**Kick-off: powered hand exoskeleton glove for rehabilitation, right hand**

Public rehabilitation hospitals need a device that bends and stretches a patient's stiff fingers for a therapist who can't do it all day. They buy by tender and check our stated figures at acceptance. One device serves many patients in turn. We plan for 100 a year.

What it must do:
- Move all five digits. Each finger's knuckle and middle joint start within 10° of straight and reach at least 65° and 70°. The thumb's knuckle reaches 45°. A full closing under load takes 10 s at most.
- Press with 10 N (1 kg) at the outermost support of each digit.
- Stop closing, without software, when a digit's first phalanx is pressed with more than 20 N.
- Warm the back of the hand to 38 °C, never above the 43 °C of IEC 60601-1, and tap it lightly at 1 to 25 Hz.
- Have a stop button that cuts power in hardware. With power off, a therapist opens any digit with one hand, no tools and a pull of 50 N at most.

What it must fit:
- A hand about 190 mm long, with knuckles 21 to 23 mm apart that may lie 3 mm further forward or back. Fingers are up to 18 mm thick, the thumb 24 mm.
- A forearm that widens from 54 to 70 mm and rests on a table. The wrist is held still.
- No hard parts in the palm.
- A 12 V, 5 A medical adapter with a 5.5 x 2.5 mm plug. It may draw 25 W. No wire may join the patient to a computer.

It weighs 1.3 kg at most. It is wiped down between patients, and whatever holds the fingers comes off for washing.

We are a university instrument workshop. We have no moulds or dies for this product, and two fitters assemble it at the bench.

## Design

**What one finger asks for**

With the finger straight, the outermost support sits about 64 mm from the knuckle (45 mm of first phalanx and 19 mm beyond it). So 10 N there is 0.64 N m at the knuckle. The fingers are 18 mm thick and the knuckles about 22 mm apart, which leaves some 4 mm between fingers. That is 2 mm a side for each finger's joints, which is too little, and the palm must stay free of hard parts. Everything has to stand on the back of the hand.

**Above the finger, with a centre that misses the joint**

Tendons in a soft glove are the lightest answer. But a tendon on the finger's surface has a lever of about 10 mm, so it pulls with 64 N and squeezes the joint by as much. Closing would also need a second tendon through the palm, with hard guides there. That rules it out.

Rigid arc guides can push and pull. The ideal arc is centred on the wearer's joint. With axles 24 mm apart and 60° of travel, a groove of 24 mm radius sweeps 121°, and its ends lie just 12 mm above the finger's axis. With its walls that housing is over 50 mm long. The joints are only 41 to 46 mm apart, so two such housings collide.

I use small arcs, with the grooves at 19.2 mm radius for the knuckle and 17.7 mm for the middle joint, and let their centres lie above the finger. The knuckle is 25 mm below its arc's centre and 12 mm nearer the wrist. A rigid cuff would then fight the joint. So the first cuff's pin slides and tilts in a slot of the slider's foot. The front cuff has slots with 10 mm of run for the pin of a curved link, which a stay guides round the middle joint. Both cuffs are driven only across the finger, and it bends about its own joints.

**One actuator for two joints**

A second actuator per finger would add four 12 mm tubes where some anchors already stand 12.5 mm apart. Instead, a 48 mm link runs from the fixed knuckle housing to a 32 mm lever on the front housing. When the knuckle bends, the link turns the lever by 79°. Its 30-tooth sector drives the 34-tooth front slider through 79 x 30/34 = 70°. The knuckle slider runs from 5° to 65°, which bends the wearer's knuckle from 4° to 73° and the middle joint from 8° to 82°. The little finger's middle joint reaches only 68°.

**Thrust and speed**

The horn stands 36 mm from the arc's centre. The push has its smallest lever with the finger open: 26 mm on the index finger, 23 mm on the little one. The largest torque for 10 N at the last cuff is 885 N mm, which takes 34 to 38 N there. With the links' weight in the worst attitude it is up to 40 N, before friction.

The motor gives 1.4 N mm. Through 20:1 and a 0.5 mm screw at a fifth efficiency that is 1.4 x 20 x 2π/0.5 x 0.2 = 70 N. At 9,600 rpm the rod moves at 4 mm/s. The bridge's current limit holds it to 66 N. The index finger's stroke is 35 mm of the 36 available, so a loaded closing takes 8.8 s. The thumb has a shorter, folded actuator held to 20 N.

The screws lock themselves, so no brake is needed. The price is that a dead actuator holds the finger where it is.

**Housings, rollers and teeth**

Each slider runs on four hardened 5 x 3 mm rollers in 5.1 mm grooves, between two cheeks 18 mm wide overall. The grooves' closed ends are the hard stops, 1° beyond the working range. Cheeks and knuckle sliders are milled from 7075, since the grooves bear the rollers and the toothed arc carries the whole finger. Front and thumb sliders are 6061. The thumb uses the same knuckle cheeks and bracket as the fingers. The sector lever is brass, the flat links are laser-cut and reamed, and the pins are turned from stainless 303, but the link pin from 420, which is then hardened.

A 15-tooth pinion on each knuckle slider turns a magnet before an angle sensor.

**Hand-shaped pieces without moulds**

Base, thumb bracket, cuffs and forearm cuff follow the body, and at 100 a year they are sintered from PA12, as is the module's shell. Each finger's thrust tries to bend the base open. At 66 N and 36 mm from the section's centre that is 2.4 N m. A 4 mm rib with its 22 mm share of the 3 mm floor carries it at about 22 MPa. Sintered PA12 breaks near 48 MPa, but its life under repeated closing isn't shown: a base must be cycled at 66 N before release, and its ribs made taller if it cracks.

**Setting it to the next patient**

Each finger's bracket slides 4 mm forward or back, with three anchor holes to match, and swings 10° each way if its neighbours fan out too. Its height is set 2 mm up or down in steps of 1 mm: for each finger a 1 mm spacer and a second 2 mm one lie in the box. Between the anchor steps the misfit is 2 mm at most, and the cuff's slot takes it. Three nested disc springs keep 3 x 210 = 630 N on the clamp, so it holds as the nylon settles. The T-nut presses the nylon with 630/85 = 7.4 MPa. The thumb's swing has a clamp with a hand lever.

**Letting go without power**

Each actuator is plugged into its anchor by a greased ball detent pin with a knob. Lifted about 5 mm and drawn back, the knob takes the whole actuator with it and opens the digit. The pin is 2.96 mm in a 3.1 mm hole, so it can tip and slide out under thrust.

**Power, skin and leads**

The stop button's contacts carry the 12 V for motors, heater and tapper. A comparator per digit blocks closing while the film under the first cuff feels more than 20 N. Commands come by radio.

A 4 W film heats a plate in a window of the base pad. Its cut-out is of a 41 °C type, sorted to open at 39 to 41 °C. A small solenoid taps the skin through a second window.

The load is 4 x 0.24 + 0.12 = 1.08 A of motor current, or 13 W. Heater and tapper add 4 W each and the logic 0.6 W, so about 22 W with everything on.

Each digit has one ten-way plug. The actuators' leads hang in loops long enough for the release, and the films' leads loop at each joint.

**Assembly and service**

A digit is built up lying on its near cheek: bracket, pinion, slider, then the far cheek and its screws. The fingers go onto the base, then the thumb bracket with the thumb's digit, the actuators, module and forearm cuff. A cuff comes off its driver by one pin with two clips, but still hangs on its film's lead.

**Verdicts and weak spots**

- Finger bend: the knuckle meets it with 73°, or 69° at 2 mm of misfit. The middle joint has 82°, but the little finger's 68° misses the 70°. Its seat and anchor must move 3 mm forward, with anchor holes every 2 mm in two staggered rows. Within the 1 mm of misfit then left, that gives 71 to 74° from a 7° start and leaves its knuckle 66 to 70°; to be tested, as 0.5 mm of height can take 2° off the middle joint. The front cuff has still to be worked out for it: early in the closing its pin would stand 29 mm from the middle joint, and the slots end at 23.5 + 5 = 28.5 mm. They must be longer, or the cuff must sit further out on a short finger.
- Start within 10° of straight: the knuckle meets it with 4°. The middle joint has 8° when the housing's height suits the hand. With 2 mm spacers alone, 1 mm of misfit could shift it by a few degrees, so the 1 mm spacers halve that misfit. The 0.5 mm left still adds 2°, and 8 + 2 = 10° has no margin, so 0.5 mm spacers must join them; to be tested.
- Thumb bend: met, 55° for 45°.
- Closing time: met, 35/4 = 8.8 s of 10 s.
- 10 N at the last cuff: the fingers need 40 N of 66 N before friction; to be tested. Over its swing, the thumb has an estimated 0.24 to 0.6 N m for a need of 0.14 to 0.39; to be tested.
- 20 N closing guard: to be tested, as film sensors scatter. The comparators are set at the bench to trip below 20 N by the scatter found, so some stop early.
- Skin temperature: to be tested. As bought, a cut-out may open only at 43 °C, with no margin. So the fitters sort them in a water bath and keep those that open at 39 to 41 °C, which leaves 2 K for their lag. With the heater stuck on, 4 W can warm the 5 g plate by 4/(5 x 0.9) = 0.9 K a second, which uses up the 2 K in about 2 s. If the cut-out is slower, the heater needs less power. The test must include that, and the tapper's coil stuck on, as its own cut-out opens only at 55 °C, and also show that a 39 °C cut-out stays shut at 38 °C.
- Tapping at 1 to 25 Hz: to be tested. The solenoid starts with 0.14 N and ends with 2 N, so it is a light tap only.
- Hardware stop: met for motors, heater and tapper; the logic stays on.
- Release by hand: an estimated 10 + 53 x 40/66 = 42 N under 40 N of working thrust, but 63 N at the current limit, which misses 50 N. Dry pins take nearly three times as much, so they are greased after each cleaning. Each knob needs a 6:1 lifting lever, for 3 x 63/6 = 32 N even with dry pins. It costs room on the carrier and the thumb bracket; whether its 6 x 5 = 30 mm of travel clears the neighbours, and its pull, are to be tested.
- Fit: met for thickness and length. Cuffs take 22, 20 and 27 mm digits, and the knuckle setting is 4 mm each way. Sideways it isn't shown: the seats are fixed, 23, 21 and 22 mm apart, and fanned out as drawn they put the knuckles 24, 23 and 23 mm apart. For 21 mm the seats need a sideways setting.
- Forearm and wrist: the padded cuff widens from 54 to 70 mm, which meets the forearm's size. Palm down, only liner and straps lie under it, so it can rest on a table. Two 4 mm steel rods brace the wrist; how still they hold it is to be tested.
- Palm: met, only straps cross it.
- Supply: met, 22 W of 25 W, with no wire to a computer.
- Mass: estimated at 1.15 kg, within the 1.3 kg; to be weighed.
- Washing: missed. The cuffs come off their pins, but the films are glued in and their leads have no plugs, so a cuff can't be taken to the sink. Each film must be sealed, with a plug at the cuff that blocks closing while it is out. Where a sealed plug finds room on a cuff has still to be worked out.
- Wiping down: missed. The closed-cell pads and liners wipe clean, but the palm and forearm straps are sewn-on fabric. They must be made to come off for the wash.

In opening, the films feel nothing. At the current limit a strap could pull with an estimated 90 N, the little finger's with 102 N, so the therapist sets the load cell's limit for each patient. Two comparators on each load cell hold that limit without software: one blocks closing at that push, the other opening at that pull. The way back stays free, since the screw would otherwise keep the load on the finger.

That limit also protects the link pin. If the middle joint is stiff and nearly straight, 66 N x 26 mm over a 10 mm lever puts 170 N into the top link. The pin's 1.9 mm neck would see over 500 MPa unless its clamped shoulder takes the moment. This is to be tested. Stainless 303 yields below that, so this pin is of 420, hardened and tempered at 300 °C, which yields above 1,000 MPa.

The thumb's clamp screw has a low head, which ends 7 mm above the springs. With 0.6 mm more, and the thumb swung to +14° and open, the horn pin would clear it by only 0.35 mm, and on the hard stop it would just touch. As it is, 0.95 mm is left, and 0.6 mm on the stop.

Six changes are still to be worked out: the little finger's seat and anchor, the seats' sideways setting, the 0.5 mm spacers, the knobs' lifting levers, the removable straps, and the sealed films with their plugs. The model that follows is without them, and all six hold up its release.

design.py (build123d, millimetres) builds the pieces and their assembly, and ends with product, the parts list, where each made piece names the folder of its shop programs. Its other words: bodies: what moves as one, the first standing still; joins: how the copies of a body hold; joints: a tree, each at 0 in the pose drawn; stops: copies that meet at the end of a range; loops: pins that close a linkage; couples: gears, screws, belts and cables; cables: drawn only; order: each copy with the way it comes from, and how far; show: about six seconds of the product at work; stands: false if it is held, hung or bolted down; mounted: what a wall, door or bench holds; yearly: how many are made in a year; spec: the ratings, loads, sizes and flows of such a product; drives: what moves each axis; tools: tool points with their payload. Part 1 of 4:

FILE: design.py
"""Powered hand exoskeleton for rehabilitation, right hand, worn by a jointed dummy.

Each joint is a slider that rolls in the arc grooves of two polished cheeks. An actuator pushes the knuckle slider by its horn;
a link and a toothed lever pass the motion on to the slider of the middle joint.
The arcs' centres lie above the finger's joints. So the first cuff slides and tilts in a slot of its slider, and the front cuff has slots for the pin of a link,
which a stay guides round the middle joint: both are pushed and pulled only across the finger, and it bends about its own joints.
10 N at a finger's last cuff takes 12 to 40 N of the actuator's 70 N, before friction. Its bridge's current limit holds it to 66 N, and it closes no further once the first cuff presses with 20 N.
"""

import itertools
import math
from collections import defaultdict

from build123d import *


LOW = (Align.CENTER, Align.CENTER, Align.MIN)
HIGH = (Align.CENTER, Align.CENTER, Align.MAX)
CORNER = (Align.MIN, Align.MIN, Align.MIN)

# ---- Frames. HAND: x to the elbow, y to the little finger, z out of the back of the hand, from the centre of the index knuckle's arc.
# A digit is drawn in its own side view: X to the wrist, Y up, Z to the thumb side; it bends about +Z.
WRIST_DROP, HEIGHT = 7, 127.5
ARM = Pos(0, 0, HEIGHT) * Rot(0, -23, 0)
HAND = ARM * Rot(-43, 0, 0) * Rot(0, -WRIST_DROP, 0)
THUMB_SIDE = Pos(76, -29, HEIGHT + 24) * Rot(0, -15, 0) * Rot(5, 0, 0)  # thumb bracket and module, from the thumb's swivel
THUMB_TILT = Rot(0, -2, 0) * Rot(7, 0, 0)
THUMB_SWING, THUMB_SEAT_Z = 46, 3

# ---- Digits: swivel on the base, spread, bend of the knuckle, anchor of the actuator
FINGERS = {
    "index": ((33.5, 0, -7), 0, 16, (141, 8)),
    "middle": ((33, 23, -9), 3, 30, (141, 20.5)),
    "ring": ((34, 44, -14), 9, 36, (143, 33.5)),
    "little": ((45, 66, -20), 12, 44, (154, 52)),
}
KNUCKLE_RANGE = (5, 65)  # of the slider; it bends the wearer's knuckle from 4 to 73, and the middle joint from 8 to 82, the little finger's to 68
MIDDLE_OPEN = 4  # the front slider, with the knuckle slider at its start
SPREAD = 10  # each way, if the neighbours fan out too
THUMB_RANGE = (5, 55)  # of the slider; it bends the thumb's knuckle from straight to 55
THUMB_BEND = 18
THUMB_SWING_RANGE = (-31, 14)  # its stop keeps the thumb's cuff off the base's strap wall

# ---- The wearer's digits, in their side views
KNUCKLE_AT = {"knuckle": (12, -25), "thumb": (8, -27)}  # the joint's centre, to which each housing is set
KNUCKLE_R, FINGER_R, MIDDLE_JOINT_R = 10, 9, 9.6  # the first cuff's strap sits in the waist between the joints, as a ring does
FIRST_CUFF_AT = {"index": 29, "middle": 29, "ring": 29, "little": 25, "thumb": 24}  # from the knuckle to the cuff's middle
PHALANGES = {"index": (45, 19), "middle": (46, 17.5), "ring": (45, 19), "little": (41, 23.5)}  # the first phalanx; from its end to the front cuff's middle

# ---- Housings
CHEEK = 9  # half the width over both cheeks
RING = 25
EDGE_R = 1.5
FLANK_R = 8
WALL = 1.5  # the round wall that lines the recess
LEG_DROP = 5
PHALANX = 51  # between the centres of a finger's two arcs
KNUCKLE_RECESS, KNUCKLE_GAP, KNUCKLE_LEG = 15, 4.15, 189
APEX, APEX_ANGLE, APEX_R, APEX_FLANK = 49, 133, 5.5, 156
FRONT_RECESS, FRONT_GAP, FRONT_LEG = 13.5, KNUCKLE_GAP, 192
CROWN, CROWN_ANGLE, CROWN_R, CROWN_FLANKS = 38.5, 96, 9, (59, 139)
CROWN_SLOT_FROM = 32
TRACK = 4.2  # from the recess to the middle of the groove
GROOVE_W, ROLLER_PLAY, OVERTRAVEL = 5.1, 0.1, 1  # the play is at each side; side loads go through the rollers' ends to the grooves' floors
HEAD_SEAT, HEAD_BORE = 7.2, 5.5
BOSS_D = 5.5
TIE_SEAT, TIE_BORE, TIE_HOLE = 7.1, 5, 2.7  # M2.5 button head through the tongue; its tap runs through the near cheek
KNUCKLE_TIE, KNUCKLE_DOWELS = (20.8, -1.8), ((20.8, 4),)
FRONT_TIE, FRONT_DOWELS = (19.4, -1.5), ((15.8, -1.5), (23, -1.5))
LAND_ANGLE = 5  # where the land on a front cheek's rear leg ends, short of the front slider's tail
DOWEL_D, DOWEL_L, DOWEL_FLOOR = 2, 12, 6.8  # ISO 8734
SENSOR_SIDE, SENSOR_T, SENSOR_SEAT, CHIP_SIZE, CHIP_ROOM, BUSH_SEAT = 10, 0.8, 8.2, (4, 5, 0.6), 7, 7.5

# ---- Sliders, teeth and rollers
SIDE_PLAY = 0.15
SLIDER_CLEAR = 0.3
MODULE, PRESSURE_ANGLE, BACKLASH = 1.25, 20, 0.1
KNUCKLE_TEETH, FRONT_TEETH, SECTOR_TEETH, PINION_TEETH = 36, 34, 30, 15  # of the full circles
KNUCKLE_FIRST_GAP, KNUCKLE_GAPS, KNUCKLE_TAIL = 52, 10, 22
FRONT_FIRST_GAP, FRONT_GAPS = 10, 10
SECTOR_GAPS = 11
KNUCKLE_AXLES, THUMB_AXLES, FRONT_AXLES = (31, 107), (31, 117), (26, 100)  # each lies under a tooth or the horn
HORN, HORN_ANGLE, HORN_ROOT, HORN_T = 36, 31, 40, 2.8
THUMB_HORN, THUMB_HORN_ANGLE = 30, 25
FRONT_HORN, FRONT_HORN_ANGLE, FRONT_HORN_ROOT, FRONT_NOSE = 27, 136, 130, 134  # it carries the cuff link
FOOT_ANGLE = {"knuckle": 0, "thumb": -8}
TONGUE_TOP = 2
FOOT_R, KEEL_R, SLOT_W = 2.1, 2.5, 2.1
SLOTS = {"knuckle": (-11, -51.5, -8), "thumb": (-11, -41, -8)}  # from, to and height in the foot; the cuff's pin runs there in dry PTFE
HEELS = {"knuckle": -3, "thumb": -5}  # the height at which the foot leaves the arc
TOES = {"knuckle": (FRONT_RECESS - PHALANX, TONGUE_TOP), "thumb": (-28, -3.5)}  # where its top begins to slope
ROLLER_D, ROLLER_W, ROLLER_LEAD = 5, 3, 0.2  # hardened and ground; the greased F7 bore runs on the axle
AXLE_D, AXLE_L, AXLE_LEAD, AXLE_HOLE = 2, 13.8, 0.1, 2.03  # needle roller DIN 5402, set with retaining compound; the grooves' floors keep it centred

# ---- Link, lever, pinion and pins
LEVER, LINK, LINK_W, LINK_EYE, PLATE_T = 32, 48, 6, 8.5, 3
SECTOR_HUB_R, SECTOR_WINDOW_R, SECTOR_WINDOW_W = 5, 11, 7.5
BUSH_BORE, BUSH_D, BUSH_L, BUSH_FLANGE, BUSH_T = 3, 4.5, 4, 7.5, 0.75  # the 5 long stock bush, cut to length
END_PLAY = 0.1
PIN_D, PIN_PLAY, PIN_HEAD, PIN_HEAD_T, PIN_THREAD, PIN_NECK = 3, 0.04, 5, 1.6, 2.5, 1.9
PIN_SLOT_W, PIN_SLOT_DEPTH, RELIEF = 1, 0.8, 1
JAM_NUT_H, JAM_NUT_FLATS = 2, 5  # locks the link pin in the lever
CLIPS = {"Horn pin": (6, 2.3, 0.6, 1.94), "Cuff pin": (4, 1.5, 0.4, 1.28)}  # DIN 6799: outside, groove, thickness, mouth
PINION_W, PINION_JOURNAL = 6.6, 6.2
MAGNET_D, MAGNET_T, MAGNET_BORE, MAGNET_SEAT = 2, 2, 2.05, 1.2
CUFF_LINK_R, CUFF_LINK_SWEEP, CUFF_LINK_W = 19, 111, 5
CUFF_LINK_TAIL, CUFF_LINK_CROTCH = 19, 5
STAY_L, STAY_W, STAY_T, STAY_R, STAY_PIVOT = 22.5, 4.5, 2.5, 23, (25.6, 128)
LINK_DOWEL_D, LINK_DOWEL_L, LINK_DOWEL_SEAT, LINK_DOWEL_HOLE = 2.03, 6, 2, 2.1  # oversize, pressed into the cuff link's ears; slider and stay turn on them
RELEASE_TIP, RELEASE_BALL, RELEASE_OUT, KNOB_D, KNOB_H = 2, 1.2, 0.3, 8, 5.5
ANCHOR_WEB, ANCHOR_RELIEF, ANCHOR_BUSH_D, ANCHOR_BUSH_L = 3, 4, 6, 6  # a release pin stands in a reamed web, and its ball catches under it
ANCHOR_HOLE = 3.1  # the greased pin has room to tip in it, and so pulls out under the actuator's thrust

# ---- Cuffs
CUFF_L, CUFF_H, CUFF_TOP_T, CUFF_WALL, CUFF_SHOULDER, CUFF_CORNER = 21, 9, 1.4, 1.3, 3, 2.5
CUFF_W = {"Finger": 23, "Front": 22, "Thumb": 26}  # for digits up to 22, 20 and 27 thick
CUFF_PIN_AT, CUFF_PIN_D, CUFF_PIN_L, CUFF_PIN_HOLE = 5, 2, 14, 2.2
CUFF_RUN = 10  # of the pin in the front cuff's slots; a full grip uses 6
CUFF_LUG_R, CUFF_LUG_GAP, CUFF_LUG_FOOT = 2.6, 8.4, 5
VENT_D, VENT_IN, VENT_PITCH = 1.5, 2.5, 5
LIP_W, LIP_OUT = 1, 0.5  # round the strap slots
BILL_L, BILL_W = 7, (16, 11)  # the thumb cuff's top runs on over the thumb
STRAP_W, STRAP_T, STRAP_SLOT, STRAP_AT = 13, 0.8, 1.4, 5.2  # skin-coloured straps, by which the cuffs pull the fingers open
STRAP_SEAM, STRAP_CLOSURE = 35, 115  # degrees round the finger: 6 sewn, 20 hooked
FILM_L, FILM_W, FILM_T = 19, 13, 0.3
FILM_LOOP_UP, FILM_LOOP_OUT = 13, 12  # the lead between a finger's films loops above and beside its middle joint, with slack for a full fist
PAD_L, PAD_W, PAD_T = 19, 14, 2  # pads and liners are closed-cell foam that wipes clean, on peel-off adhesive
M2_CLEAR, M3_CLEAR, WASHER_T = 2.4, 3.4, 0.5

# ---- Knuckle bracket and its swivel
SWIVEL_X, BRACKET_SOLE, BRACKET_TOP, BRACKET_W, BRACKET_NOSE = 33.5, -7, 3, 17, 16
BRACKET_TONGUE_TOP = 6.5
SWIVEL_D, SWIVEL_HOLE, SWIVEL_L, SWIVEL_BORE, SWIVEL_SEAT, SWIVEL_WASHER_T = 4, 4.3, 14, 9.5, 5.7, 0.8
DISC_D, DISC_BORE, DISC_T, DISC_CONE, DISCS = 8, 4.2, 0.4, 0.05, 3  # DIN 2093 A, nested and pressed from a cone of 0.2: they keep 630 N on a swivel
T_NUT_L, T_NUT_W, T_NUT_T, T_NUT_RIB, T_NUT_RIB_H, T_NUT_PLAY, SEAT_WEB = 11, 14, 1.5, 6, 2.7, 0.3, 3  # its flanges press the web against the bracket, with 7.5 MPa
LENGTH_SET, SPACER_T = 4, 2  # a finger's housing is set to the wearer's knuckle: 4 each way along its slot, and 2 up or down in steps of 1, by spacers of 1 and 2 from the box, with a screw to suit
CLAMP_D, CLAMP_L, CLAMP_COLLAR, CLAMP_HEAD, CLAMP_HEAD_AT, CLAMP_H = SWIVEL_D, 12, 9, 12, 2.6, 7  # the thumb's horn pin passes close over its head
CLAMP_LEVER_D, CLAMP_LEVER_L, CLAMP_LEVER_IN, CLAMP_LEVER_ANGLE = 3, 30, 10, 70  # 21 N on it clamps with 630 N and holds the thumb's swing to 1.2 N m
STOP_PIN_AT, STOP_PIN_D, STOP_PIN_L, STOP_PIN_IN, STOP_PIN_HOLE, STOP_SLOT_W = 9, 3, 8, 3.5, 3.1, 3.6

# ---- Actuators and their fittings
EYE_R, FORK_W, FORK_GAP = 3, 7, 3
CROSS_PITCH, CROSS_CROTCH, CROSS_SHOULDER = 10.5, 5.5, 7.3
CLEVIS_L, CLEVIS_CROTCH, CROTCH_R = 10, 4, 1.1
CASE_D, CASE_L, ROD_D, ROD_L, STUD_L = 12, 75, 5, 43, 5  # a 10 x 17 coreless motor and its two planetary stages lie behind the screw
THUMB_CASE_D, THUMB_CASE_L, THUMB_ROD_L, THUMB_MOTOR_AT, THUMB_GEARBOX_L = 9, 40, 33, 10, 9
CELL_D, CELL_L, CELL_STUD = 9.5, 7, 4
ROD_END_L, ROD_END_EYE, ROD_END_T, BALL_D, BALL_H, BALL_NECK = 10, 9.5, 2.6, 6.5, 9, 4.2
THUMB_ANCHOR = (68, 16, 24)
# At 0.25 A a finger's motor gives 1.4 N mm at 9600 rpm. Through 20:1 and a screw of 0.5 lead, which together pass a fifth of its power, that is 70 N at 4 mm/s
DRIVE_N = {"Finger": 66, "Thumb": 20}  # at the bridge's current limit, within the actuators' rated 70 and 40
ACTUATOR_SPEED, TIP_LOAD_KG = {"Finger": 4, "Thumb": 7}, 1  # at their rated force: 0.28 W at the rod
FINGER_TORQUE, THUMB_TORQUE = 885, 395  # the most N mm at the knuckle slider for that load on the last cuff

# ---- Base, carrier and side plate
ARCH_R, ARCH_Y, ARCH_TOP, BASE_T, FOAM_T = 180, -5, -18.5, 3, 3
ARCH_HEEL, ARCH_RISE = 150, 1.5  # the arch rises with the back of the hand, from the wrist to the knuckles
BASE_OUTLINE = ((20, -10), (119, -10), (126, -7), (157, -6), (161, 55), (126, 56), (78, 66), (52, 76), (33, 79), (22, 52))
BASE_PAD_OUTLINE = ((26, -3.5), (152, -3), (156, 50), (124, 51), (76, 63), (38, 75), (27, 51))
BASE_PAD_CORNER = 5
BASE_RIBS = (  # from, to, top: they carry the actuators' thrust from the carrier to the knuckles
    ((33, 11.5), (140, 12), -5.5), ((44, 23), (140, 21), -6), ((44, 44), (140, 39), -7), ((50, 62), (149, 52), -11), ((47, -2), (72, 11), -5.5), ((87, 12), (87, 58), -12),
)
RIB_W, BRACKET_ROOM, SEAT_X, SEAT_L, SEAT_W = 4, 0.7, -1.5, 31, 20
KNUCKLE_ROOM, INSERT_D, INSERT_HOLE = 1, 4, 7
STRAP_WALL_AT, STRAP_WALL_L, STRAP_WALL_T, STRAP_WALL_H = (28.5, -15, -9), 31, 3, 16.5  # beside the index finger's seat; the palm strap goes up behind it and over its top
WALL_WINDOW_AT, WALL_WINDOW, WALL_DIMPLE_AT, WALL_DIMPLE = (-7, -10.5), (7, 7), (0, -12), (3.5, 0.8)
PALM_STRAP_W, PALM_STRAP_T, PALM_ROLL_D = 15, 0.8, 17  # 180 round the palm, 80 hooked back on itself, and a tab
PALM_SLOT_W, PALM_SLOT_X, PALM_BAR, LUG_AT, LUG_ANGLE, LUG_L, LUG_OUT, LUG_T = 1.8, 31, 5, (64, 74), -21, 23, 8, 4.5
WARM_AT, WARM_L, WARM_W, WARM_T, WARM_CORNER, WARM_CLEAR = (110, 28), 47, 39, 1, 4, 0.5  # the plate that warms the back of the hand
HEATER_L, HEATER_W, HEATER_T = 40, 32, 0.3
CUTOUT_SIZE, CUTOUT_SUNK = (16, 7, 3.5), 4
FLANGE_AT, FLANGE_L, FLANGE_W, FLANGE_T, FLANGE_SCREWS, FLANGE_SLIDE = (100, -1.5, -13), 38, 17, 5.5, ((-10, 3), (8, 3)), 4  # set with the index actuator swung up off its anchor
WEB_L, WEB_T, WEB_DROP, WEB_BEVEL, FLANGE_GAP = 24, 6, 17, 3, 0.3  # joins the flange to the thumb's beam; the thumb's actuator swings past its bevel
CARRIER_TOP, CARRIER_T, CARRIER_BORE = -4.5, 9.5, 4.8
LONG_INSERT, SHORT_INSERT = 6, 4
CARRIER_OUTLINE = ((132, -6), (155, -6), (155, 45), (163, 48), (163, 57), (145, 57), (134, 46), (132, 24))  # both tubes' sockets open in its straight rear face
CARRIER_SCREWS = ((151, 13), (151, 27.5), (141, 44))
CARRIER_HEAD, CARRIER_CORNER = 6, 3
SIDE_AT, SIDE_ANGLE, SIDE_L, SIDE_T, SIDE_TOP, SIDE_FRONT, SIDE_REAR = (102, 61.2), -12, 50, 2.5, -20, -45, -56
SIDE_SCREWS, SIDE_SCREW_Z, SIDE_SLOT = (-14, 14), -23.5, (19, -44)
APPLICATOR_AT = (58, 32.5, -13)
APPLICATOR_BOSS, APPLICATOR_BOSS_L, APPLICATOR_HOLE, APPLICATOR_WINDOW = 18, 4, 8.7, 12
HAMMER_D, HAMMER_T, HAMMER_TIP_R, HAMMER_BORE, HAMMER_SEAT, HAMMER_GAP = 7.5, 5, 2.5, 2.2, 3, 0.5
PULSE_N, PULSE_PEAK_N, PULSE_SPEED = 0.14, 2, 400  # the solenoid's force at the start of its stroke, and in the last 0.8
SOLENOID_D, SOLENOID_L, SOLENOID_NOSE_D, SOLENOID_NOSE, PLUNGER_D = 13, 15, 8.5, 4, 4
PULSE_STROKE = 3  # the hammer's tip rests 0.6 off the skin and goes 2.4 into it

# ---- Thumb bracket and module
THUMB_BEAM = (  # x, y0, y1, z0, z1, and the bevel along its lower edge
    (4, -15, 14, -2, 12, 0.8), (14, -19, 29, -1, 15, 0.8), (32, -16, 31, 0, 19.5, 2.5), (50, -7, 31, 4, 20, 3), (66, 2, 30, 9, 18.5, 2), (81, 10, 21, 12, 17, 1.5),
)
SCALLOP_AT, SCALLOP_ANGLE, SCALLOP_R, SCALLOP_DEPTH = (55, -4.2, 7), -61, 30, 2
THUMB_CHANNEL = ((0, -15), (61, 6), (61, 40), (0, 40))
THUMB_FLOOR, THUMB_SEAT_X, THUMB_SEAT_L, THUMB_SEAT_W, THUMB_SEAT_T, THUMB_SEAT_CORNER = 15.5, -2, 23, 21, 5.5, 5
THUMB_PAD_T, THUMB_PAD_INSET = 2, 1
MODULE_HOLES = ((-11, -24), (11, -19), (23, -12), (-5, 17))
POST_D, POST_L, POST_STUD, POST_TAP, POST_BOSS_H = 5, 17, 5, 7.5, 8
TOMMY_D, TOMMY_Z = 1.6, 2.5  # a cross hole to tighten the post by
MODULE_AT, MODULE_TILT, MODULE_L, MODULE_W, MODULE_R = (26, 9, 38.5), 3, 56, 58, 3
TRAY_H, LID_H, SHELL_T, LID_STEP, LID_BORE = 5.7, 4.8, 1.4, (1.1, 3, 6), 1.8  # the step: its drop, its flat, and the end of its slope
FLUTES, FLUTE_R, FLUTE_DEPTH = (-12, 7), 8, 0.5  # down the near side
BOARD_Z, BOARD_T, BOARD_CLEAR, BOARD_CORNER = 4.5, 1.2, 0.3, 2
SOCKET_H, SOCKET_BACK, PLUG_OUT, PLUG_ROOM = 2.9, 0.7, 2.5, 2
CONNECTORS = {  # ways, pitch, depth, width, height: JST SH for the digits and signals, Molex Pico-Lock for the supply
    "Wide connector": (10, 1, 4.3, 12, SOCKET_H), "Narrow connector": (6, 1, 4.3, 8, SOCKET_H), "Supply connector": (5, 1.5, 6.1, 11.25, 2),
}
WIDE, NARROW, POWER = CONNECTORS
SOCKETS = {  # place along the board's far edge, on its top (1) or under it (-1), type
    "therapy": (-20.7, 1, NARROW), "ring": (-8.9, 1, WIDE), "little": (4.9, 1, WIDE), "supply": (18.7, 1, POWER),
    "thumb": (-18.7, -1, WIDE), "index": (-4.9, -1, WIDE), "middle": (8.9, -1, WIDE),
}

# ---- Wrist braces and forearm cuff: x along the forearm, z out of its back
BRACE_AT, BRACE_Y, BRACE_Z, BRACE_START = (148, 21, -8.6), 18.5, 32, -2
FOREARM = HAND * Pos(*BRACE_AT) * Rot(0, WRIST_DROP, 0) * Pos(0, 0, -BRACE_Z)
TUBE_D, TUBE_BORE, TUBE_SEAT, TUBE_L, BRACE_D, BRACE_L = 6, 4.1, 6.1, 27, 4, 38
COLLAR_D, COLLAR_L, COLLAR_LAP, SET_SCREW_L = 10, 8, 3.5, 3
BLOCK_X, BLOCK_L, BLOCK_D, BLOCK_CHAMFER = 50, 18, 9, 1.2
BLOCK_BORE_L, BLOCK_SCREWS, BLOCK_DRILL, CRADLE = 7, (0.5, 6), 7, 1.5
ARM_R, LINER_T, LINER_GAP, LINER_LAP, SLEEVE_T = 27, 3, 15, 3, 2.5
REAR_ARM_R, FLARE = 35, (72, 98)  # the cuff widens with the forearm
SLEEVE_X, SLEEVE_L, SLEEVE_ANGLES = 37, 96, (-128, 60)  # a half shell, which springs open for a thicker arm
ARM_STRAP_W, ARM_STRAP_T, ARM_SLOT_IN, ARM_SEAM, ARM_CLOSURE = 25, 1.2, 12, 25, 90  # the last three in degrees
POD_X, POD_L, POD_W, POD_TOP, POD_WALL, POD_LID_T = 110, 44, 32, 78, 2, 3
POD_SCREWS = ((-18, -12), (-18, 12), (18, -12), (18, 12))
STOP_X, STOP_TRAVEL, STOP_DEEP, STOP_TABS = -6, 4, 28, (8.8, 13.3)
JACK_Z, JACK_D, JACK_FLATS, JACK_OUT, JACK_DEEP = 51, 12, 11, 4, 12
GROMMET_PANEL, SUPPLY_CABLE_D, TIE_BEHIND, SADDLE_D, SADDLE_L = 1.5, 3, 7, 2, 7.5

# ---- Dummy hand. Sections across the arm: place along it, centre, half axes. Digits: along, down, radius
DUMMY_ROLL = -53
DUMMY_SECTIONS = ((0, -6, -38, 18, 3), (2, -6, -39, 27, 8), (7, -6, -40.5, 34, 12), (15, -5, -43, 39, 14.5), (25, -1, -47, 45, 16.5), (40, -2.5, -47, 45, 18), (58, -3, -44.5, 41, 19),
                  (77, -3.5, -41, 35.5, 19), (94, -4, -35.5, 31, 18), (110, -4, -32, 27, 17.5), (130, -4, -31, 27.5, 18.5), (152, -4, -31.5, 28, 21), (170, -0.5, -30.5, 27, 26), (180, 0, -30.5, 27, 27),
                  (200, 0, -30.5, 27, 27), (216, 0, -30.5, 27, 27), (233, 0, -30.5, 31, 31), (250, 0, -30.5, 34.8, 34.8), (268, 0, -30.5, 35, 35), (288, 0, -30.5, 35, 35))
DUMMY_TIPS = {"index": (46, -7), "middle": (60, -6.5), "ring": (54, -8.5), "little": (32, 0)}
DUMMY_THUMB = ((0, 0, 10), (12, 0, 9), (27, 0, 8.8), (40, 0, 8.8), (49, 0, 9), (57, -1, 7.5))
DUMMY_THENAR = ((8, -27, 0, 12), (20, -28, 0.5, 13), (34, -30, 1, 15), (52, -31, 2, 16))
HINGE_L, HINGE_W, HINGE_T, HINGE_PIN, HINGE_PLAY, HINGE_SWEEP, HINGE_DIP = 13, 6, 4, (4, 14), 0.05, (-125, 20), 20  # inside its joints

# ---- Sizes that follow from those above
KNUCKLE_PITCH_R, FRONT_PITCH_R, SECTOR_PITCH_R, PINION_PITCH_R = (MODULE * z / 2 for z in (KNUCKLE_TEETH, FRONT_TEETH, SECTOR_TEETH, PINION_TEETH))
KNUCKLE_T, FRONT_T = 2 * (KNUCKLE_GAP - SIDE_PLAY), 2 * (FRONT_GAP - SIDE_PLAY)
BUSH_BODY = BUSH_L - BUSH_T
LEVER_FACE = END_PLAY + BUSH_BODY - FRONT_GAP  # the lever's near face; the link lies a flange further on
LINK_FACE = LEVER_FACE + END_PLAY + BUSH_T
LEVER_BOSS, LINK_BOSS = LINK_FACE, LINK_FACE + BUSH_BODY + END_PLAY
ANCHOR_Z = CARRIER_TOP + BALL_H / 2
RELEASE_GRIP = BALL_H + ANCHOR_WEB + END_PLAY
SWIVEL_HEAD_AT = SWIVEL_SEAT + SWIVEL_WASHER_T + DISCS * DISC_T + DISC_CONE
FINGER_DROP = CUFF_TOP_T + FILM_T + PAD_T + FINGER_R
PIN_HEIGHT = FINGER_DROP + CUFF_PIN_AT  # a cuff's pin, over the finger's axis
SLEEVE_R, REAR_SLEEVE_R = ARM_R + LINER_T, REAR_ARM_R + LINER_T
ARM_STRAPS = {"Forearm strap": (57, SLEEVE_R), "Rear forearm strap": (114, REAR_SLEEVE_R)}
LINERS = {"Cuff liner": (SLEEVE_X - LINER_LAP, FLARE[0], ARM_R), "Rear cuff liner": (FLARE[1], SLEEVE_X + SLEEVE_L, REAR_ARM_R)}
BOARD_L, BOARD_W = (size - 2 * (SHELL_T + BOARD_CLEAR) for size in (MODULE_L, MODULE_W))
MODULE_SEAT = Pos(*MODULE_AT) * Rot(0, MODULE_TILT, 0)
POST_FEET = [MODULE_SEAT * Pos(x, y, -POST_L) for x, y in MODULE_HOLES]


def polar(radius, angle):
    return Vector(radius * math.cos(math.radians(angle)), radius * math.sin(math.radians(angle)))


def bearing_of(vector):
    return math.degrees(math.atan2(vector.Y, vector.X))


def touch(point, centre, radius, side):
    """Where a line from the point touches the circle."""
    away = Vector(point) - centre
    return centre + polar(radius, bearing_of(away) + side * math.degrees(math.acos(radius / away.length)))


APEX_AT = polar(APEX, APEX_ANGLE)
PINION_AT = polar(KNUCKLE_PITCH_R + PINION_PITCH_R, APEX_ANGLE)
LEVER_AT = polar(FRONT_PITCH_R + SECTOR_PITCH_R, CROWN_ANGLE)
STAY_AT = polar(*STAY_PIVOT)
LINK_TAIL, LINK_FOOT = Vector(0, -CUFF_LINK_TAIL), Vector(0, CUFF_LINK_R) + polar(CUFF_LINK_R, CUFF_LINK_SWEEP - 90)  # the cuff link's ends, from its eye on the slider


def reach(span, first, second):
    """The direction of the first of two pinned bars that bridge the span."""
    return bearing_of(span) + math.degrees(math.acos((span.length**2 + first**2 - second**2) / (2 * span.length * first)))


def lever_angle(bend):
    """The lever's direction in the front housing, at that bend of the knuckle."""
    return reach(polar(APEX, APEX_ANGLE - bend) + Vector(PHALANX, 0) - LEVER_AT, LEVER, LINK)


def middle_bend(bend):
    return MIDDLE_OPEN + (lever_angle(KNUCKLE_RANGE[0]) - lever_angle(bend)) * SECTOR_TEETH / FRONT_TEETH


def kind_of(name):
    return "thumb" if name == "thumb" else "knuckle"


def front_housing(bend):
    return Rot(0, 0, bend) * Pos(-PHALANX, 0)


def cuff_link_place(bend):
    """The cuff link in the side view: it hangs on the front slider's eye, and the stay holds its tail."""
    eye = polar(FRONT_HORN, FRONT_HORN_ANGLE + middle_bend(bend))
    return front_housing(bend) * Pos(eye) * Rot(0, 0, reach(STAY_AT - eye, CUFF_LINK_TAIL, STAY_L) - bearing_of(LINK_TAIL))


def first_phalanx(name, bend):
    """The wearer's first phalanx in the side view, from the knuckle along -X: its cuff's pin lies in the slot."""
    kind, pin_at = kind_of(name), Vector(-FIRST_CUFF_AT[name], PIN_HEIGHT)
    turn = bend + FOOT_ANGLE[kind]
    rise = SLOTS[kind][2] - Vector(KNUCKLE_AT[kind]).rotate(Axis.Z, -turn).Y
    return Pos(*KNUCKLE_AT[kind]) * Rot(0, 0, turn + 180 - math.degrees(math.asin(rise / pin_at.length)) - bearing_of(pin_at))


def second_phalanx(name, bend):
    """The second one, from the middle joint: the cuff link's pin lies in the slots of its cuff."""
    joint_at = (first_phalanx(name, bend) * Pos(-PHALANGES[name][0], 0)).position
    span = (cuff_link_place(bend) * Pos(LINK_FOOT)).position - joint_at
    return Pos(joint_at) * Rot(0, 0, bearing_of(-span) + math.degrees(math.asin(PIN_HEIGHT / span.length)))


MIDDLE_RANGE = (MIDDLE_OPEN, middle_bend(KNUCKLE_RANGE[1]))
SECTOR_LAST_TOOTH = CROWN_ANGLE + 180 - lever_angle(KNUCKLE_RANGE[1]) - (FRONT_FIRST_GAP + MIDDLE_RANGE[1] - CROWN_ANGLE) * FRONT_TEETH / SECTOR_TEETH


# ================================================================ Digit mechanism

def sector(inner, outer, start, end):
    with BuildSketch() as band:
        with BuildLine():
            a, b = CenterArc((0, 0), inner, start, end - start), CenterArc((0, 0), outer, start, end - start)
            Line(a @ 0, b @ 0)
            Line(a @ 1, b @ 1)
        make_face()
    return band.sketch


def round_at(sketch, points, radius):
    """The corners of a sketch that lie nearest to the points, for a fillet."""
    return [sketch.vertices().sort_by_distance(Vector(p))[0] for p in points], radius


def tooth_gap(teeth):
    """One gap between involute teeth, on the +X axis: milled with a full round root, or hobbed to full depth on the pinion."""
    pitch_r = MODULE * teeth / 2
    base_r = pitch_r * math.cos(math.radians(PRESSURE_ANGLE))
    involute = lambda r: math.tan(math.acos(base_r / r)) - math.acos(base_r / r)
    half = lambda r: math.degrees(math.pi / (2 * teeth) + BACKLASH / (4 * pitch_r) + involute(r) - involute(pitch_r))
    low, high = max(base_r, pitch_r - 0.85 * MODULE), pitch_r + 1.2 * MODULE
    with BuildSketch() as gap:
        with BuildLine():
            left, right = (ThreePointArc(*(polar(r, side * half(r)) for r in (high, pitch_r, low))) for side in (1, -1))
            if teeth == PINION_TEETH:
                root = pitch_r - 1.25 * MODULE
                FilletPolyline(left @ 1, polar(root, half(low)), polar(root, -half(low)), right @ 1, radius=0.38 * MODULE)
            else:
                TangentArc(left @ 1, right @ 1, tangent=left % 1)
            Line(left @ 0, right @ 0)
        make_face()
    return gap.sketch


def tooth_gaps(teeth, first, count):
    gap = tooth_gap(teeth)
    return Sketch() + [Rot(0, 0, first + k * 360 / teeth) * gap for k in range(count)]


def cheek_outline(recess, leg_end, centre, tip_r, rear_flank, front_flank):
    """A horseshoe with a straight rear leg and a pointed crown."""
    rear, front = polar(RING, rear_flank), polar(RING, front_flank)
    top_rear, top_front = touch(rear, centre, tip_r, 1), touch(front, centre, tip_r, -1)
    with BuildSketch() as outline:
        with BuildLine():
            Polyline((recess, 0), (recess, -LEG_DROP), (RING, -LEG_DROP), (RING, 0))
            CenterArc((0, 0), RING, 0, rear_flank)
            flank = Line(rear, top_rear)
            TangentArc(top_rear, top_front, tangent=flank % 1)
            Line(top_front, front)
            CenterArc((0, 0), RING, front_flank, leg_end - front_flank)
            Line(polar(RING, leg_end), polar(recess, leg_end))
            CenterArc((0, 0), recess, 0, leg_end)
        make_face()
        hollow = [front] if abs((flank % 0).dot(rear)) < 0.01 else [front, rear]
        fillet(*round_at(outline, hollow, FLANK_R))
    return outline.sketch


def cheek_plan(joint):
    """What both cheeks of a housing share: outline, wall, groove, gap, pivot, tie screw and dowels."""
    if joint == "knuckle":
        recess, gap, leg, pivot, tie, dowels = KNUCKLE_RECESS, KNUCKLE_GAP, KNUCKLE_LEG, APEX_AT, KNUCKLE_TIE, KNUCKLE_DOWELS
        outline = cheek_outline(recess, leg, APEX_AT, APEX_R, APEX_ANGLE - math.degrees(math.acos((RING - APEX_R) / APEX)), APEX_FLANK)
        wall = sector(recess, recess + WALL, 0, leg) + Pos(recess, -LEG_DROP) * Rectangle(WALL, LEG_DROP, align=Align.MIN, mode=Mode.PRIVATE)
        ends = (KNUCKLE_AXLES[0] + KNUCKLE_RANGE[0], KNUCKLE_AXLES[1] + KNUCKLE_RANGE[1])
    else:
        recess, gap, leg, pivot, tie, dowels = FRONT_RECESS, FRONT_GAP, FRONT_LEG, LEVER_AT, FRONT_TIE, (*FRONT_DOWELS, STAY_AT)
        outline = cheek_outline(recess, leg, polar(CROWN, CROWN_ANGLE), CROWN_R, *CROWN_FLANKS)
        wall = sector(recess, recess + WALL, math.degrees(math.asin((TONGUE_TOP + SLIDER_CLEAR) / recess)), leg)
        ends = (FRONT_AXLES[0] + MIDDLE_RANGE[0], FRONT_AXLES[1] + MIDDLE_RANGE[1])
    with BuildSketch() as groove:  # its closed ends are the joint's hard stops
        SlotArc(Edge.make_circle(recess + TRACK, start_angle=ends[0] - OVERTRAVEL, end_angle=ends[1] + OVERTRAVEL), GROOVE_W)
    floor = gap - SIDE_PLAY + ROLLER_W + ROLLER_PLAY
    return dict(outline=outline, wall=wall, groove=groove.sketch, floor=floor, gap=gap, leg=leg, pivot=pivot, tie=tie, dowels=dowels, recess=recess)


def tongue_land():
    """It stands proud of a front cheek's inner face by the sliders' side play, so that the tie screw clamps the knuckle slider's tongue. It runs on under the wall."""
    back = FRONT_RECESS + WALL
    with BuildSketch() as land:
        with BuildLine():
            Polyline((FRONT_RECESS, 0), (FRONT_RECESS, -LEG_DROP), (RING, -LEG_DROP), (RING, 0))
            CenterArc((0, 0), RING, 0, LAND_ANGLE)
            edge = Line(polar(RING, LAND_ANGLE), polar(back, LAND_ANGLE))
            CenterArc((0, 0), back, LAND_ANGLE, FRONT_LEG - LAND_ANGLE)
            Line(polar(back, FRONT_LEG), polar(FRONT_RECESS, FRONT_LEG))
            CenterArc((0, 0), FRONT_RECESS, 0, FRONT_LEG)
        make_face()
        fillet(*round_at(land, [edge @ 1], FOOT_R))
    return land.sketch


def leg_ends(leg):
    return Vector(RING - LEG_DROP, -LEG_DROP), polar(RING - LEG_DROP, leg)


def boss_top(joint, side):
    """How far from the mid-plane the boss round the pivot ends."""
    return {("knuckle", 1): LINK_BOSS, ("knuckle", -1): -LEVER_FACE, ("front", 1): LEVER_BOSS, ("front", -1): FRONT_GAP}[joint, side]


def crown_slot():
    with BuildSketch() as slot:
        SlotCenterPoint(polar(CROWN + CROWN_R, CROWN_ANGLE), polar(CROWN_SLOT_FROM, CROWN_ANGLE), HEAD_BORE)
    return slot.sketch


def sensor_pocket():
    with BuildSketch() as pocket:
        with Locations(Location(PINION_AT, APEX_ANGLE)):
            RectangleRounded(SENSOR_SIDE + 0.4, SENSOR_SIDE + 0.4, 2.2)
    return pocket.sketch


def cheek(joint, side):
    """side 1: the near cheek, toward the thumb; -1: the far one, which takes the screw heads and the sensor."""
    plan = cheek_plan(joint)
    level = lambda z: Plane.XY.offset(side * z)
    out = (0, 0, side)
    pocket, slot, land = sensor_pocket(), crown_slot(), tongue_land()
    with BuildPart() as part:
        extrude(level(plan["gap"]) * plan["outline"], CHEEK - plan["gap"], dir=out)
        rim = part.faces().sort_by(Axis.Z)[-1 if side > 0 else 0].edges()
        square = [rim.sort_by_distance(Vector(p.X, p.Y, side * CHEEK))[0] for p in leg_ends(plan["leg"])]
        fillet([edge for edge in rim if edge not in square], EDGE_R)
        extrude(plan["wall"], plan["gap"], dir=out)
        if joint == "front":
            extrude(level(KNUCKLE_T / 2) * land, SIDE_PLAY, dir=out)
        extrude(level(plan["gap"]) * plan["groove"], plan["floor"] - plan["gap"], dir=out, mode=Mode.SUBTRACT)
        if boss_top(joint, side) < plan["gap"]:
            with BuildSketch(level(plan["gap"])), Locations(plan["pivot"]):
                Circle(BOSS_D / 2)
            extrude(amount=side * (boss_top(joint, side) - plan["gap"]))
        with Locations(plan["pivot"]):
            Hole((PIN_D if side > 0 else PIN_THREAD) / 2, 2 * CHEEK)
        with Locations(plan["tie"]):
            Hole((2.5 if side > 0 else TIE_HOLE) / 2, 2 * CHEEK)
        with Locations(*plan["dowels"]):
            Cylinder(DOWEL_D / 2, 2 * DOWEL_FLOOR, mode=Mode.SUBTRACT)
        if side < 0:
            with Locations((*plan["tie"], -TIE_SEAT)):
                Cylinder(TIE_BORE / 2, CHEEK, align=HIGH, mode=Mode.SUBTRACT)
        if joint == "knuckle":
            with Locations(PINION_AT):
                Cylinder(BUSH_D / 2, 2 * BUSH_SEAT, mode=Mode.SUBTRACT)
            if side > 0:
                with Locations(APEX_AT + Vector(0, 0, HEAD_SEAT)):
                    Cylinder(HEAD_BORE / 2, CHEEK, align=LOW, mode=Mode.SUBTRACT)
            else:
                extrude(level(SENSOR_SEAT) * pocket, CHEEK, dir=out, mode=Mode.SUBTRACT)
                with Locations(PINION_AT + Vector(0, 0, -BUSH_SEAT)):
                    Cylinder(CHIP_ROOM / 2, CHEEK, align=HIGH, mode=Mode.SUBTRACT)
        elif side > 0:
            extrude(level(HEAD_SEAT) * slot, CHEEK, dir=out, mode=Mode.SUBTRACT)
    return part.part


def make_knuckle_near_cheek():
    return cheek("knuckle", 1)


def make_knuckle_far_cheek():
    return cheek("knuckle", -1)


def make_front_near_cheek():
    return cheek("front", 1)


def make_front_far_cheek():
    return cheek("front", -1)


def slider_axles(kind):
    recess, angles = {"knuckle": (KNUCKLE_RECESS, KNUCKLE_AXLES), "front": (FRONT_RECESS, FRONT_AXLES), "thumb": (KNUCKLE_RECESS, THUMB_AXLES)}[kind]
    return [polar(recess + TRACK, angle) for angle in angles]


def footed_blank(kind, inner, rim, eye):
    """A knuckle's arc, with the horn at its tail and the foot at its front."""
    foot = lambda x, y: Vector(x, y).rotate(Axis.Z, FOOT_ANGLE[kind])
    (start, end, height), heel_y, (toe_x, toe_y) = SLOTS[kind], HEELS[kind], TOES[kind]
    heel, instep, toe = foot(-math.sqrt(inner**2 - heel_y**2), heel_y), foot(-math.sqrt(rim**2 - toe_y**2), toe_y), foot(toe_x, toe_y)
    tail, root = polar(inner, KNUCKLE_TAIL), polar(rim, HORN_ROOT)
    with BuildSketch() as blank:
        with BuildLine():
            ThreePointArc(root, polar(rim, 90), instep)
            Line(instep, toe)
            slope = Line(toe, touch(toe, foot(end, height), KEEL_R, 1))
            TangentArc(slope @ 1, foot(end, height - KEEL_R), tangent=slope % 1)
            sole = Line(foot(end, height - KEEL_R), foot(start, height - KEEL_R))
            spur = TangentArc(sole @ 1, touch(heel, foot(start, height), KEEL_R, -1), tangent=sole % 1)
            Line(spur @ 1, heel)
            ThreePointArc(heel, polar(inner, 90), tail)
            back = Line(tail, touch(tail, eye, EYE_R, 1))
            TangentArc(back @ 1, touch(root, eye, EYE_R, -1), tangent=back % 1)
            Line(touch(root, eye, EYE_R, -1), root)
        make_face()
        fillet(*round_at(blank, [instep, heel], FOOT_R))
        fillet(*round_at(blank, [toe], 1))
    with BuildSketch() as slot:
        SlotCenterPoint(foot((start + end) / 2, height), foot(end, height), SLOT_W)
    return blank.sketch, slot.sketch


def front_blank(inner, rim, eye):
    """The middle joint's arc, with the horn at its front."""
    root, nose, eye_r = polar(rim, FRONT_HORN_ROOT), polar(inner, FRONT_NOSE), CUFF_LINK_W / 2
    with BuildSketch() as blank:
        with BuildLine():
            CenterArc((0, 0), rim, FRONT_FIRST_GAP, FRONT_HORN_ROOT - FRONT_FIRST_GAP)
            back = Line(root, touch(root, eye, eye_r, 1))
            TangentArc(back @ 1, touch(nose, eye, eye_r, -1), tangent=back % 1)
            Line(touch(nose, eye, eye_r, -1), nose)
            CenterArc((0, 0), inner, FRONT_FIRST_GAP, FRONT_NOSE - FRONT_FIRST_GAP)
            Line(polar(inner, FRONT_FIRST_GAP), polar(rim, FRONT_FIRST_GAP))
        make_face()
        fillet(*round_at(blank, [root], FOOT_R))
    return blank.sketch


def slider_plan(kind):
    """Side view of a slider: the toothed arc and its horn; on the knuckles the slotted foot, which on a finger is the tongue for the front housing too."""
    front = kind == "front"
    recess, pitch_r = (FRONT_RECESS, FRONT_PITCH_R) if front else (KNUCKLE_RECESS, KNUCKLE_PITCH_R)
    inner, rim = recess + WALL + SLIDER_CLEAR, pitch_r + MODULE
    eye = polar(*{"knuckle": (HORN, HORN_ANGLE), "thumb": (THUMB_HORN, THUMB_HORN_ANGLE), "front": (FRONT_HORN, FRONT_HORN_ANGLE)}[kind])
    blank, slot = (front_blank(inner, rim, eye), None) if front else footed_blank(kind, inner, rim, eye)
    gaps = tooth_gaps(FRONT_TEETH, FRONT_FIRST_GAP, FRONT_GAPS) if front else tooth_gaps(KNUCKLE_TEETH, KNUCKLE_FIRST_GAP, KNUCKLE_GAPS)
    on_tongue = lambda *places: [Vector(x - PHALANX, y) for x, y in places]
    return dict(blank=blank, slot=slot, gaps=gaps, thickness=FRONT_T if front else KNUCKLE_T, rim=rim, eye=eye, horn=(bearing_of(eye) - 25, bearing_of(eye) + 20),
                bore=LINK_DOWEL_HOLE if front else PIN_D, axles=slider_axles(kind), dowels=on_tongue(*FRONT_DOWELS), ties=on_tongue(FRONT_TIE))


def beside_horn(plan):
    return sector(plan["rim"], 2 * HORN, *plan["horn"])


def slider(kind):
    plan = slider_plan(kind)
    relief = beside_horn(plan)
    with BuildPart() as part:
        extrude(plan["blank"], plan["thickness"] / 2, both=True)
        extrude(plan["gaps"], plan["thickness"], both=True, mode=Mode.SUBTRACT)
        if plan["slot"]:
            extrude(plan["slot"], plan["thickness"], both=True, mode=Mode.SUBTRACT)
        for side in (1, -1):  # the horn is thinned for its link's fork
            extrude(Plane.XY.offset(side * HORN_T / 2) * relief, CHEEK, dir=(0, 0, side), mode=Mode.SUBTRACT)
        with Locations(plan["eye"]):
            Hole(plan["bore"] / 2, CHEEK)
        with Locations(*plan["axles"]):
            Hole(AXLE_HOLE / 2, CHEEK)
        if kind == "knuckle":
            with Locations(*plan["dowels"]):
                Hole(DOWEL_D / 2, CHEEK)
            with Locations(*plan["ties"]):
                Hole(TIE_HOLE / 2, CHEEK)
    return part.part


def make_knuckle_slider():
    return slider("knuckle")


def make_front_slider():
    return slider("front")


def make_thumb_slider():
    return slider("thumb")


def turned(*half_section):
    """A round piece about Z, from its (radius, z) corners."""
    with BuildPart() as part:
        with BuildSketch(Plane.XZ):
            with BuildLine():
                Polyline(*half_section, close=True)
            make_face()
        revolve(axis=Axis.Z)
    return part.part


def lever_plan():
    """The lever lies along +X; its sector is cut from a full gear."""
    step = 360 / SECTOR_TEETH
    last_gap = SECTOR_LAST_TOOTH + step / 2
    first_gap = last_gap - (SECTOR_GAPS - 1) * step
    tip, hub = SECTOR_PITCH_R + MODULE, Vector(0, 0)
    first, last = polar(tip, first_gap), polar(tip, last_gap)
    with BuildSketch() as blank:
        with BuildLine():
            CenterArc(hub, tip, first_gap, last_gap - first_gap)
            Polyline(first, polar(SECTOR_HUB_R, first_gap), polar(SECTOR_HUB_R, last_gap), last)
        make_face()
        Circle(SECTOR_HUB_R + 0.5)
        with Locations((LEVER / 2, 0)):
            Rectangle(LEVER, LINK_W)
        with Locations((LEVER, 0)):
            Circle(LINK_EYE / 2)
        necks = [(x, side * LINK_W / 2) for x in (SECTOR_HUB_R, LEVER - LINK_EYE / 2) for side in (1, -1)]
        fillet(*round_at(blank, [*necks, polar(SECTOR_HUB_R, first_gap), polar(SECTOR_HUB_R, last_gap)], FOOT_R))
    with BuildSketch() as window:
        SlotArc(Edge.make_circle(SECTOR_WINDOW_R, start_angle=first_gap + 32, end_angle=last_gap - 32), SECTOR_WINDOW_W)
    return dict(blank=blank.sketch, gaps=tooth_gaps(SECTOR_TEETH, first_gap, SECTOR_GAPS), window=window.sketch)


def make_sector_lever():
    plan = lever_plan()
    with BuildPart() as lever:
        extrude(plan["blank"], PLATE_T, dir=(0, 0, -1))
        extrude(plan["gaps"] + plan["window"], PLATE_T, dir=(0, 0, -1), mode=Mode.SUBTRACT)
        Hole(BUSH_D / 2, PLATE_T)
        with Locations((LEVER, 0)):
            Hole(PIN_THREAD / 2, PLATE_T)
    return lever.part


def link_outline():
    with BuildSketch() as outline:
        with Locations((LINK / 2, 0)):
            Rectangle(LINK, LINK_W)
        with Locations((0, 0), (LINK, 0)):
            Circle(LINK_EYE / 2)
        fillet([v for v in outline.vertices() if abs(abs(v.Y) - LINK_W / 2) < 0.01], 6)
    return outline.sketch


def make_top_link():
    outline = link_outline()
    with BuildPart() as link:
        extrude(outline, PLATE_T)
        with Locations((0, 0), (LINK, 0)):
            Hole(BUSH_D / 2, 2 * PLATE_T)
    return link.part


def cuff_link_outline():
    """A band that curves round the front leg of the housing, between the cheeks, and a tail for the stay."""
    half = CUFF_LINK_W / 2
    with BuildSketch() as outline:
        with BuildLine(mode=Mode.PRIVATE):
            band = JernArc((0, 0), (1, 0), CUFF_LINK_R, CUFF_LINK_SWEEP)
        SlotArc(band, CUFF_LINK_W)
        SlotCenterPoint(LINK_TAIL / 2, LINK_TAIL, CUFF_LINK_W)
        fillet(*round_at(outline, [(half, -half)], FOOT_R))
    return outline.sketch


def make_cuff_link():
    """Its tail is slit from end to end, for the slider's horn and the stay."""
    outline = cuff_link_outline()
    with BuildPart() as part:
        extrude(outline, FORK_W / 2, both=True)
        with Locations((CUFF_LINK_CROTCH, 0)):
            Box(2 * CUFF_LINK_W, 3 * CUFF_LINK_TAIL, FORK_GAP, align=(Align.MAX, Align.CENTER, Align.CENTER), mode=Mode.SUBTRACT)
        with Locations((0, 0), LINK_TAIL):
            Hole(LINK_DOWEL_SEAT / 2, FORK_W)
        with Locations(LINK_FOOT):
            Hole(SLOT_W / 2, FORK_W)
    return part.part


def stay_outline():
    """It is bowed, to pass over the slider's horn when the finger is straight."""
    with BuildSketch() as outline:
        with BuildLine(mode=Mode.PRIVATE):
            bow = RadiusArc((0, 0), (STAY_L, 0), -STAY_R)
        SlotArc(bow, STAY_W)
    return outline.sketch


def make_stay():
    outline = stay_outline()
    with BuildPart() as stay:
        extrude(outline, STAY_T)
        with Locations((0, 0), (STAY_L, 0)):
            Hole(LINK_DOWEL_HOLE / 2, 2 * STAY_T)
    return stay.part


def pinion_section():
    journal, tip, face = (BUSH_BORE - PIN_PLAY) / 2, PINION_PITCH_R + MODULE, PINION_W / 2
    half = [(tip, face - 0.3), (tip - 0.3, face), (journal, face), (journal, PINION_JOURNAL - 0.2), (journal - 0.2, PINION_JOURNAL), (0, PINION_JOURNAL)]
    return [(r, -z) for r, z in half[::-1]] + half


def make_sensor_pinion():
    blank, gaps = turned(*pinion_section()), tooth_gaps(PINION_TEETH, 180 / PINION_TEETH, PINION_TEETH)
    with BuildPart() as pinion:
        add(blank)
        extrude(gaps, PINION_W, both=True, mode=Mode.SUBTRACT)
        with Locations((0, 0, -PINION_JOURNAL)):  # it centres the magnet
            Cylinder(MAGNET_BORE / 2, MAGNET_SEAT, align=LOW, mode=Mode.SUBTRACT)
    return pinion.part

PINS = {  # shoulder and thread; the shoulder's end seats at z = 0
    "Apex pin": (HEAD_SEAT - LEVER_FACE, 6), "Lever pin": (HEAD_SEAT + FRONT_GAP, 4.8), "Link pin": (LINK_BOSS - LEVER_FACE, PLATE_T + JAM_NUT_H + 0.3),
}


def pin_section(name):
    shoulder, thread = PINS[name]
    head, r, m, neck = shoulder + PIN_HEAD_T, (PIN_D - PIN_PLAY) / 2, PIN_THREAD / 2, PIN_NECK / 2
    return [(0, -thread), (m - 0.3, -thread), (m, 0.3 - thread), (m, -RELIEF), (neck, -RELIEF), (neck, 0), (r, 0), (r, shoulder),
            (PIN_HEAD / 2, shoulder), (PIN_HEAD / 2, head - 0.3), (PIN_HEAD / 2 - 0.3, head), (0, head)]


def shoulder_pin(name):
    blank = turned(*pin_section(name))
    with BuildPart() as pin:
        add(blank)
        with Locations((0, 0, PINS[name][0] + PIN_HEAD_T)):
            Box(2 * PIN_HEAD, PIN_SLOT_W, 2 * PIN_SLOT_DEPTH, mode=Mode.SUBTRACT)
    return pin.part


def make_apex_pin():
    return shoulder_pin("Apex pin")


def make_lever_pin():
    return shoulder_pin("Lever pin")


def make_link_pin():
    return shoulder_pin("Link pin")


def clip_end(name, d, face):
    """A pin's lower end, with the groove for a clip under that face."""
    _, groove, clip_t, _ = CLIPS[name]
    r, start = d / 2, face - END_PLAY
    end = start - clip_t - 0.05
    return [(0, end - 1.2), (r - 0.3, end - 1.2), (r, end - 0.9), (r, end), (groove / 2, end), (groove / 2, start), (r, start)]


def horn_pin_section():
    """Head at z = 0; a clip keeps it in the fork. All forks take the same pin."""
    d, head = PIN_D - PIN_PLAY, PIN_HEAD / 2
    return [*clip_end("Horn pin", d, -FORK_W), (d / 2, 0), (head, 0), (head, PIN_HEAD_T - 0.3), (head - 0.3, PIN_HEAD_T), (0, PIN_HEAD_T)]


def cuff_pin_section():
    """Bright bar, with a clip at each end."""
    half = clip_end("Cuff pin", CUFF_PIN_D, -CUFF_PIN_L / 2)
    return half + [(r, -z) for r, z in half[::-1]]


def make_horn_pin():
    return turned(*horn_pin_section())


def make_cuff_pin():
    return turned(*cuff_pin_section())


def bracket_outline():
    """Plan of the knuckle bracket, about its swivel."""
    nose = BRACKET_NOSE - SWIVEL_X
    with BuildSketch() as outline:
        with BuildLine():
            Polyline((0, BRACKET_W / 2), (nose, BRACKET_W / 2), (nose, -BRACKET_W / 2), (0, -BRACKET_W / 2))
            CenterArc((0, 0), BRACKET_W / 2, -90, 180)
        make_face()
        chamfer(outline.vertices().group_by(Axis.X)[0], 1)
    return outline.sketch


BRACKET_STEP, BRACKET_BLOCK, BRACKET_TONGUE = (z - BRACKET_SOLE for z in (-LEG_DROP, BRACKET_TOP, BRACKET_TONGUE_TOP))
BRACKET_TONGUE_X = (KNUCKLE_RECESS + WALL + SLIDER_CLEAR - SWIVEL_X, RING + SLIDER_CLEAR - SWIVEL_X)
BRACKET_HOLES = [((x - SWIVEL_X, 0, y - BRACKET_SOLE), d) for (x, y), d in ((KNUCKLE_TIE, TIE_HOLE), (KNUCKLE_DOWELS[0], DOWEL_D))]


def bracket_upper():
    """Above the step on which the cheeks' legs stand: the round body, and the tongue between the cheeks."""
    front, back = BRACKET_TONGUE_X
    half, face = BRACKET_W / 2, back + FOOT_R
    with BuildSketch() as upper:
        with BuildLine():
            Polyline((0, half), (face, half), (face, KNUCKLE_GAP), (front, KNUCKLE_GAP), (front, -KNUCKLE_GAP), (face, -KNUCKLE_GAP), (face, -half), (0, -half))
            CenterArc((0, 0), half, -90, 180)
        make_face()
        fillet(*round_at(upper, [(face, side * KNUCKLE_GAP) for side in (1, -1)], FOOT_R))
    return upper.sketch


def make_knuckle_bracket():
    outline, upper = bracket_outline(), bracket_upper()
    front, back = BRACKET_TONGUE_X
    with BuildPart() as bracket:
        extrude(outline, BRACKET_STEP, dir=(0, 0, 1))
        extrude(upper, BRACKET_BLOCK, dir=(0, 0, 1))
        with Locations((front, 0, 0)):
            Box(back - front, 2 * KNUCKLE_GAP, BRACKET_TONGUE, align=(Align.MIN, Align.CENTER, Align.MIN))
        with Locations((0, 0, BRACKET_BLOCK)):
            CounterBoreHole(SWIVEL_HOLE / 2, SWIVEL_BORE / 2, BRACKET_BLOCK - SWIVEL_SEAT, BRACKET_BLOCK)
        for place, diameter in BRACKET_HOLES:
            with Locations(place):
                Cylinder(diameter / 2, BRACKET_W, rotation=(90, 0, 0), mode=Mode.SUBTRACT)
        with Locations((-STOP_PIN_AT, 0, 0)):
            Cylinder(STOP_PIN_HOLE / 2, STOP_PIN_IN, align=LOW, mode=Mode.SUBTRACT)
    return bracket.part


def spacer_outline():
    blank = bracket_outline()
    with BuildSketch() as outline:
        add(blank)
        with Locations((0, 0), (-STOP_PIN_AT, 0)):
            Circle(SWIVEL_HOLE / 2, mode=Mode.SUBTRACT)
    return outline.sketch


def make_bracket_spacer():
    outline = spacer_outline()
    with BuildPart() as spacer:
        extrude(outline, SPACER_T, dir=(0, 0, 1))
    return spacer.part


def make_t_nut():
    """Its flanges bear at z = 0."""
    with BuildPart() as t_nut:
        Box(T_NUT_L, T_NUT_W, T_NUT_T, align=HIGH)
        Box(T_NUT_L, T_NUT_RIB, T_NUT_RIB_H, align=LOW)
        Hole(SWIVEL_D / 2, T_NUT_L)
    return t_nut.part


def eye_outline(centre, end):
    """A bar that ends in a half round about centre."""
    way = 1 if end < centre else -1
    with BuildSketch() as outline:
        with BuildLine():
            Polyline((centre, EYE_R), (end, EYE_R), (end, -EYE_R), (centre, -EYE_R))
            ThreePointArc((centre, EYE_R), (centre + way * EYE_R, 0), (centre, -EYE_R))
        make_face()
    return outline.sketch


def fork_slot(crotch):
    with BuildSketch() as slot, Locations((crotch, 0)):
        RectangleRounded(crotch + 2 * EYE_R, FORK_GAP, CROTCH_R, align=(Align.MAX, Align.CENTER))
    return Plane.XZ * slot.sketch


def make_cross_link():
    """A fork on the horn's pin (along Z) and a tongue for the clevis (pin along Y)."""
    fork, slot, tongue = eye_outline(0, CROSS_SHOULDER), fork_slot(CROSS_CROTCH), eye_outline(CROSS_PITCH, CROSS_SHOULDER)
    with BuildPart() as link:
        extrude(fork, FORK_W / 2, both=True)
        extrude(Plane.XZ * tongue, HORN_T / 2, both=True)
        extrude(slot, EYE_R, both=True, mode=Mode.SUBTRACT)
        Hole(PIN_D / 2, FORK_W)
        with Locations(Location((CROSS_PITCH, 0, 0), (90, 0, 0))):
            Hole(PIN_D / 2, FORK_W)
    return link.part


def make_clevis():
    outline, slot = eye_outline(0, CLEVIS_L), fork_slot(CLEVIS_CROTCH)
    with BuildPart() as clevis:
        extrude(outline, FORK_W / 2, both=True)
        extrude(slot, EYE_R, both=True, mode=Mode.SUBTRACT)
        Hole(PIN_D / 2, FORK_W)
        with Locations(Location((CLEVIS_L, 0, 0), (0, 90, 0))):
            Cylinder(1.5, CLEVIS_L - EYE_R, align=HIGH, mode=Mode.SUBTRACT)  # M3 for the actuator's rod
    return clevis.part
